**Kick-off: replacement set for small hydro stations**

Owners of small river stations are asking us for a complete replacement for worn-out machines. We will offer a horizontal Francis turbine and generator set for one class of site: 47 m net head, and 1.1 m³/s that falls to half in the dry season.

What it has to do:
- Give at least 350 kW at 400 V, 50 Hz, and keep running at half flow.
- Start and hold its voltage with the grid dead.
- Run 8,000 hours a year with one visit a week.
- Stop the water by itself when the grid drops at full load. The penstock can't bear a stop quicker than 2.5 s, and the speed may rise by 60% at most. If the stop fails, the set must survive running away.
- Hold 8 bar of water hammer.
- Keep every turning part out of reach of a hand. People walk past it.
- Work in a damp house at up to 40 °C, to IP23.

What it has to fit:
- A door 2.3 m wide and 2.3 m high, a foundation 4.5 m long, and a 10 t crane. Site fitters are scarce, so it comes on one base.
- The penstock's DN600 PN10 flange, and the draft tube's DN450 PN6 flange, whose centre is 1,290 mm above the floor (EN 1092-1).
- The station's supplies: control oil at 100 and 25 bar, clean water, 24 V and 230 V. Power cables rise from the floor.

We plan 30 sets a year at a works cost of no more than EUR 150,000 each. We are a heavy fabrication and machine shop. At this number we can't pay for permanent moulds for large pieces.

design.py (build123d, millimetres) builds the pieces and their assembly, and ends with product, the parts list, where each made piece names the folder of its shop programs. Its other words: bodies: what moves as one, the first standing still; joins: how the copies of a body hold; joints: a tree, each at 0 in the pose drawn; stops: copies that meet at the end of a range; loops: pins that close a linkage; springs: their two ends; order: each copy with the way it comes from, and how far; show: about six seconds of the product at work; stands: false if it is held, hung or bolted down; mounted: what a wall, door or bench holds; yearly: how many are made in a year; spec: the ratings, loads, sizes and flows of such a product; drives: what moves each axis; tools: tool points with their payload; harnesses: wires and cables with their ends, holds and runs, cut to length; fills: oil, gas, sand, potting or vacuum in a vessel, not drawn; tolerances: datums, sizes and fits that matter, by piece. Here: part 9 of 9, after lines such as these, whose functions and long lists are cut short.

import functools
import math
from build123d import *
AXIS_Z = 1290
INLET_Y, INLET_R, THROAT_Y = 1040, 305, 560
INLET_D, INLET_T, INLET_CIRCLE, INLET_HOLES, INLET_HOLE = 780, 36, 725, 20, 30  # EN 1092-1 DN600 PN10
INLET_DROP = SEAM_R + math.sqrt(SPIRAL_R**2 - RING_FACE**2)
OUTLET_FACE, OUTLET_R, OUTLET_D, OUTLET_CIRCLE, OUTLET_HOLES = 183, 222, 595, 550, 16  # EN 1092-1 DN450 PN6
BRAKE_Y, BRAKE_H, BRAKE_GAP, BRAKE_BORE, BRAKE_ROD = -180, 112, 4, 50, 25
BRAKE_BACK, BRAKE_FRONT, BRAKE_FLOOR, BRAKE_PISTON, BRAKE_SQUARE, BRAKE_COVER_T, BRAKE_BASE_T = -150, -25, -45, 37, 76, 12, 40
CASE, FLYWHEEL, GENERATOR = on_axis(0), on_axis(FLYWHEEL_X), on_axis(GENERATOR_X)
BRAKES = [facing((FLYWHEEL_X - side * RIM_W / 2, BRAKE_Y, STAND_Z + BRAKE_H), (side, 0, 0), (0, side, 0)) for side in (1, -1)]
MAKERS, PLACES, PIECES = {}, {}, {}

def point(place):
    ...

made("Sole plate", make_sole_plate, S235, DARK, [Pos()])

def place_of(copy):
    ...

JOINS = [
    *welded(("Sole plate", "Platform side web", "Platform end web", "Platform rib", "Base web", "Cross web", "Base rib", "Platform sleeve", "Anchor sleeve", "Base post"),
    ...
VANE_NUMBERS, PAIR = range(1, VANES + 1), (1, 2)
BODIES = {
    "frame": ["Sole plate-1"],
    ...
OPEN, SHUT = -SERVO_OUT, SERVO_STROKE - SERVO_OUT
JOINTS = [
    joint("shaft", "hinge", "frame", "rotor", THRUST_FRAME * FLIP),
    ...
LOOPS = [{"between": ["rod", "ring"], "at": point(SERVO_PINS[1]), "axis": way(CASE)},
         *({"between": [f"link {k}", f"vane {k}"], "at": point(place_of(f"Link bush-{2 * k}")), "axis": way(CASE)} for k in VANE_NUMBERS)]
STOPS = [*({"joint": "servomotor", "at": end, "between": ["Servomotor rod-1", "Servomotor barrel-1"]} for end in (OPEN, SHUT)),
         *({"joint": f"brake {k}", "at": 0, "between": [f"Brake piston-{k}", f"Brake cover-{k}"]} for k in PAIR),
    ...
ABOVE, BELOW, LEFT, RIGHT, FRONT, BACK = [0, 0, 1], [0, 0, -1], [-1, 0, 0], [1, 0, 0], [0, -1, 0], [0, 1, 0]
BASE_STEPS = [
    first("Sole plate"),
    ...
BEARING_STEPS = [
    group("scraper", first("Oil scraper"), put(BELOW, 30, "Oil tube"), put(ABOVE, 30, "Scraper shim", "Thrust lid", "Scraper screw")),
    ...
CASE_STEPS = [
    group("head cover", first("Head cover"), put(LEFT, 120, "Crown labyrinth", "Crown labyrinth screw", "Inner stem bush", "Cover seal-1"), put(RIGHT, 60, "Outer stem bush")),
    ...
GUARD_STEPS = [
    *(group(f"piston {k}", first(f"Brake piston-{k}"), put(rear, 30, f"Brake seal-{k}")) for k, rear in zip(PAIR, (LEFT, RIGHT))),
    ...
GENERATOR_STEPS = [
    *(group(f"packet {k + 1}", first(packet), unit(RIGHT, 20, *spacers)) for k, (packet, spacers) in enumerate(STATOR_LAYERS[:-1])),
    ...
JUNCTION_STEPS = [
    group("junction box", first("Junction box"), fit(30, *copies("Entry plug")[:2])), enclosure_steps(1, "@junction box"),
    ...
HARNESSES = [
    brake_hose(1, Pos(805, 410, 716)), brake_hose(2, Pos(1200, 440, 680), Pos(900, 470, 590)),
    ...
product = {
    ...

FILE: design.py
    "pieces": PIECES,
    "bodies": BODIES,
    "joins": JOINS,
    "joints": JOINTS,
    "loops": LOOPS,
    "stops": STOPS,
    "springs": [{"copy": f"Brake spring-{k}", "from": ["frame", point(BRAKES[k - 1] * Pos(0, 0, BRAKE_FLOOR))], "to": [f"brake {k}", point(place_of(f"Brake spring-{k}"))]} for k in PAIR],
    "drives": [
        {"joint": "shaft", "by": ["Stay vane-1", "Runner blade-1"], "rated": 4290, "peak": 7700, "speed": 6000, "brake": True},  # the water on the runner: 449 kW, 1.8 times the torque at standstill
        {"joint": "servomotor", "by": ["Servomotor barrel-1", "Servomotor rod-1"], "rated": 12500, "peak": 19600, "speed": 35, "brake": False},  # 100 bar on the rod side, on the full piston; 4.1 l/min shut the vanes in 2.9 s
        *({"joint": f"brake {k}", "by": [f"Brake body-{k}", f"Brake piston-{k}"], "rated": 4700, "peak": 4900, "speed": 10, "brake": False} for k in PAIR),  # 25 bar
    ],
    "tools": [{"on": "Runner crown-1", "at": point(CASE), "payload_kg": 15}],  # the water in the runner
    "stands": False,
    "mounted": ["Sole plate-1"],
    "fills": [{"in": "Thrust pedestal-1", "of": "mineral oil", "litres": 20}, {"in": "Guide pedestal-1", "of": "mineral oil", "litres": 11}],
    # Stator, 400 V, 722 A, 50 Hz: two 150 mm2 leads a phase to the bars U, V, W, N; the plant's cables come in through the gland plate.
    # Regulator: fed by the auxiliary winding, 98 V; it senses 400 V through 2 A fuses on the bars V and W, and half the current of U, and gives 56 V, 4 A to the exciter field on 1.5 mm2.
    # The plant's field switch and set-point rheostat come in through the entry cheek to the board's own terminals.
    # Exciter armature, six diodes, main poles: 96 V, 60 A on 10 mm2, through the bore of the shaft.
    # Plant's 24 V: speed pickup, the servomotor's position transducer and three Pt100 probes, each on a three-core cable to the junction box.
    # Auxiliary box: the plant's 230 V, 1.1 A to the standstill heater, and three Pt100 on the stator winding to its protection relay.
    # Servomotor (100 bar) and brakes (25 bar): DN6 hoses from the manifold; oil unit, inlet valve, breaker and stop button stand apart.
    "harnesses": HARNESSES,
    "tolerances": {"together": [["Regulating ring", "Ring liner"]]},
    "order": sum(BASE_STEPS + BEARING_STEPS + CASE_STEPS + GUARD_STEPS + GENERATOR_STEPS + JUNCTION_STEPS, []),
    "show": [
        {"move": {"servomotor": OPEN, "shaft": 180}, "seconds": 1.2},
        {"move": {"shaft": 1260}, "seconds": 2.4, "steady": True},
        {"move": {"servomotor": SHUT, "shaft": 1710}, "seconds": 1.8},
        {"move": {"brake 1": BRAKE_GAP, "brake 2": BRAKE_GAP, "shaft": 1800}, "seconds": 0.8},
    ],
    "spec": {
        "size": [3975, 2010, 2040],
        "grams": 8_000_000,
        "volts": 400, "amps": 722, "hz": 50, "ka": 6, "watts_lost": 24_000, "cooling": "IC01", "ip": "IP23", "hot": {"Standstill heater-1": 300},
        "mates": [["Inlet flange-1", f"PCD {INLET_CIRCLE}"], ["Outlet cover-1", f"PCD {OUTLET_CIRCLE}"], ["Drain block-1", "G1"], ["Drain block-1", "G1/2"], ["Terminal bar-1", "bar end 40"], ["Gland plate-1", "gland hole M32"], ["Entry cheek-1", "gland hole M20"], ["Earth stud-1", "stud M12"], ["Terminal rail-1", "DIN rail"]],
        "flows": [{"of": "water", "bar": 4.6, "in": [0, INLET_Y, round(AXIS_Z - INLET_DROP)], "out": [10 - OUTLET_FACE, 0, AXIS_Z], "open": {"servomotor": OPEN}, "shut": {"servomotor": SHUT}, "bore": 20}],
        "loads": [{"joint": "shaft", "newton_metres": 4290}, {"on": "Runner crown-1", "newtons": 35_000, "way": LEFT, "at": point(CASE)}, {"in": "Inlet cone-1", "bar": 4.6}],
    },
}
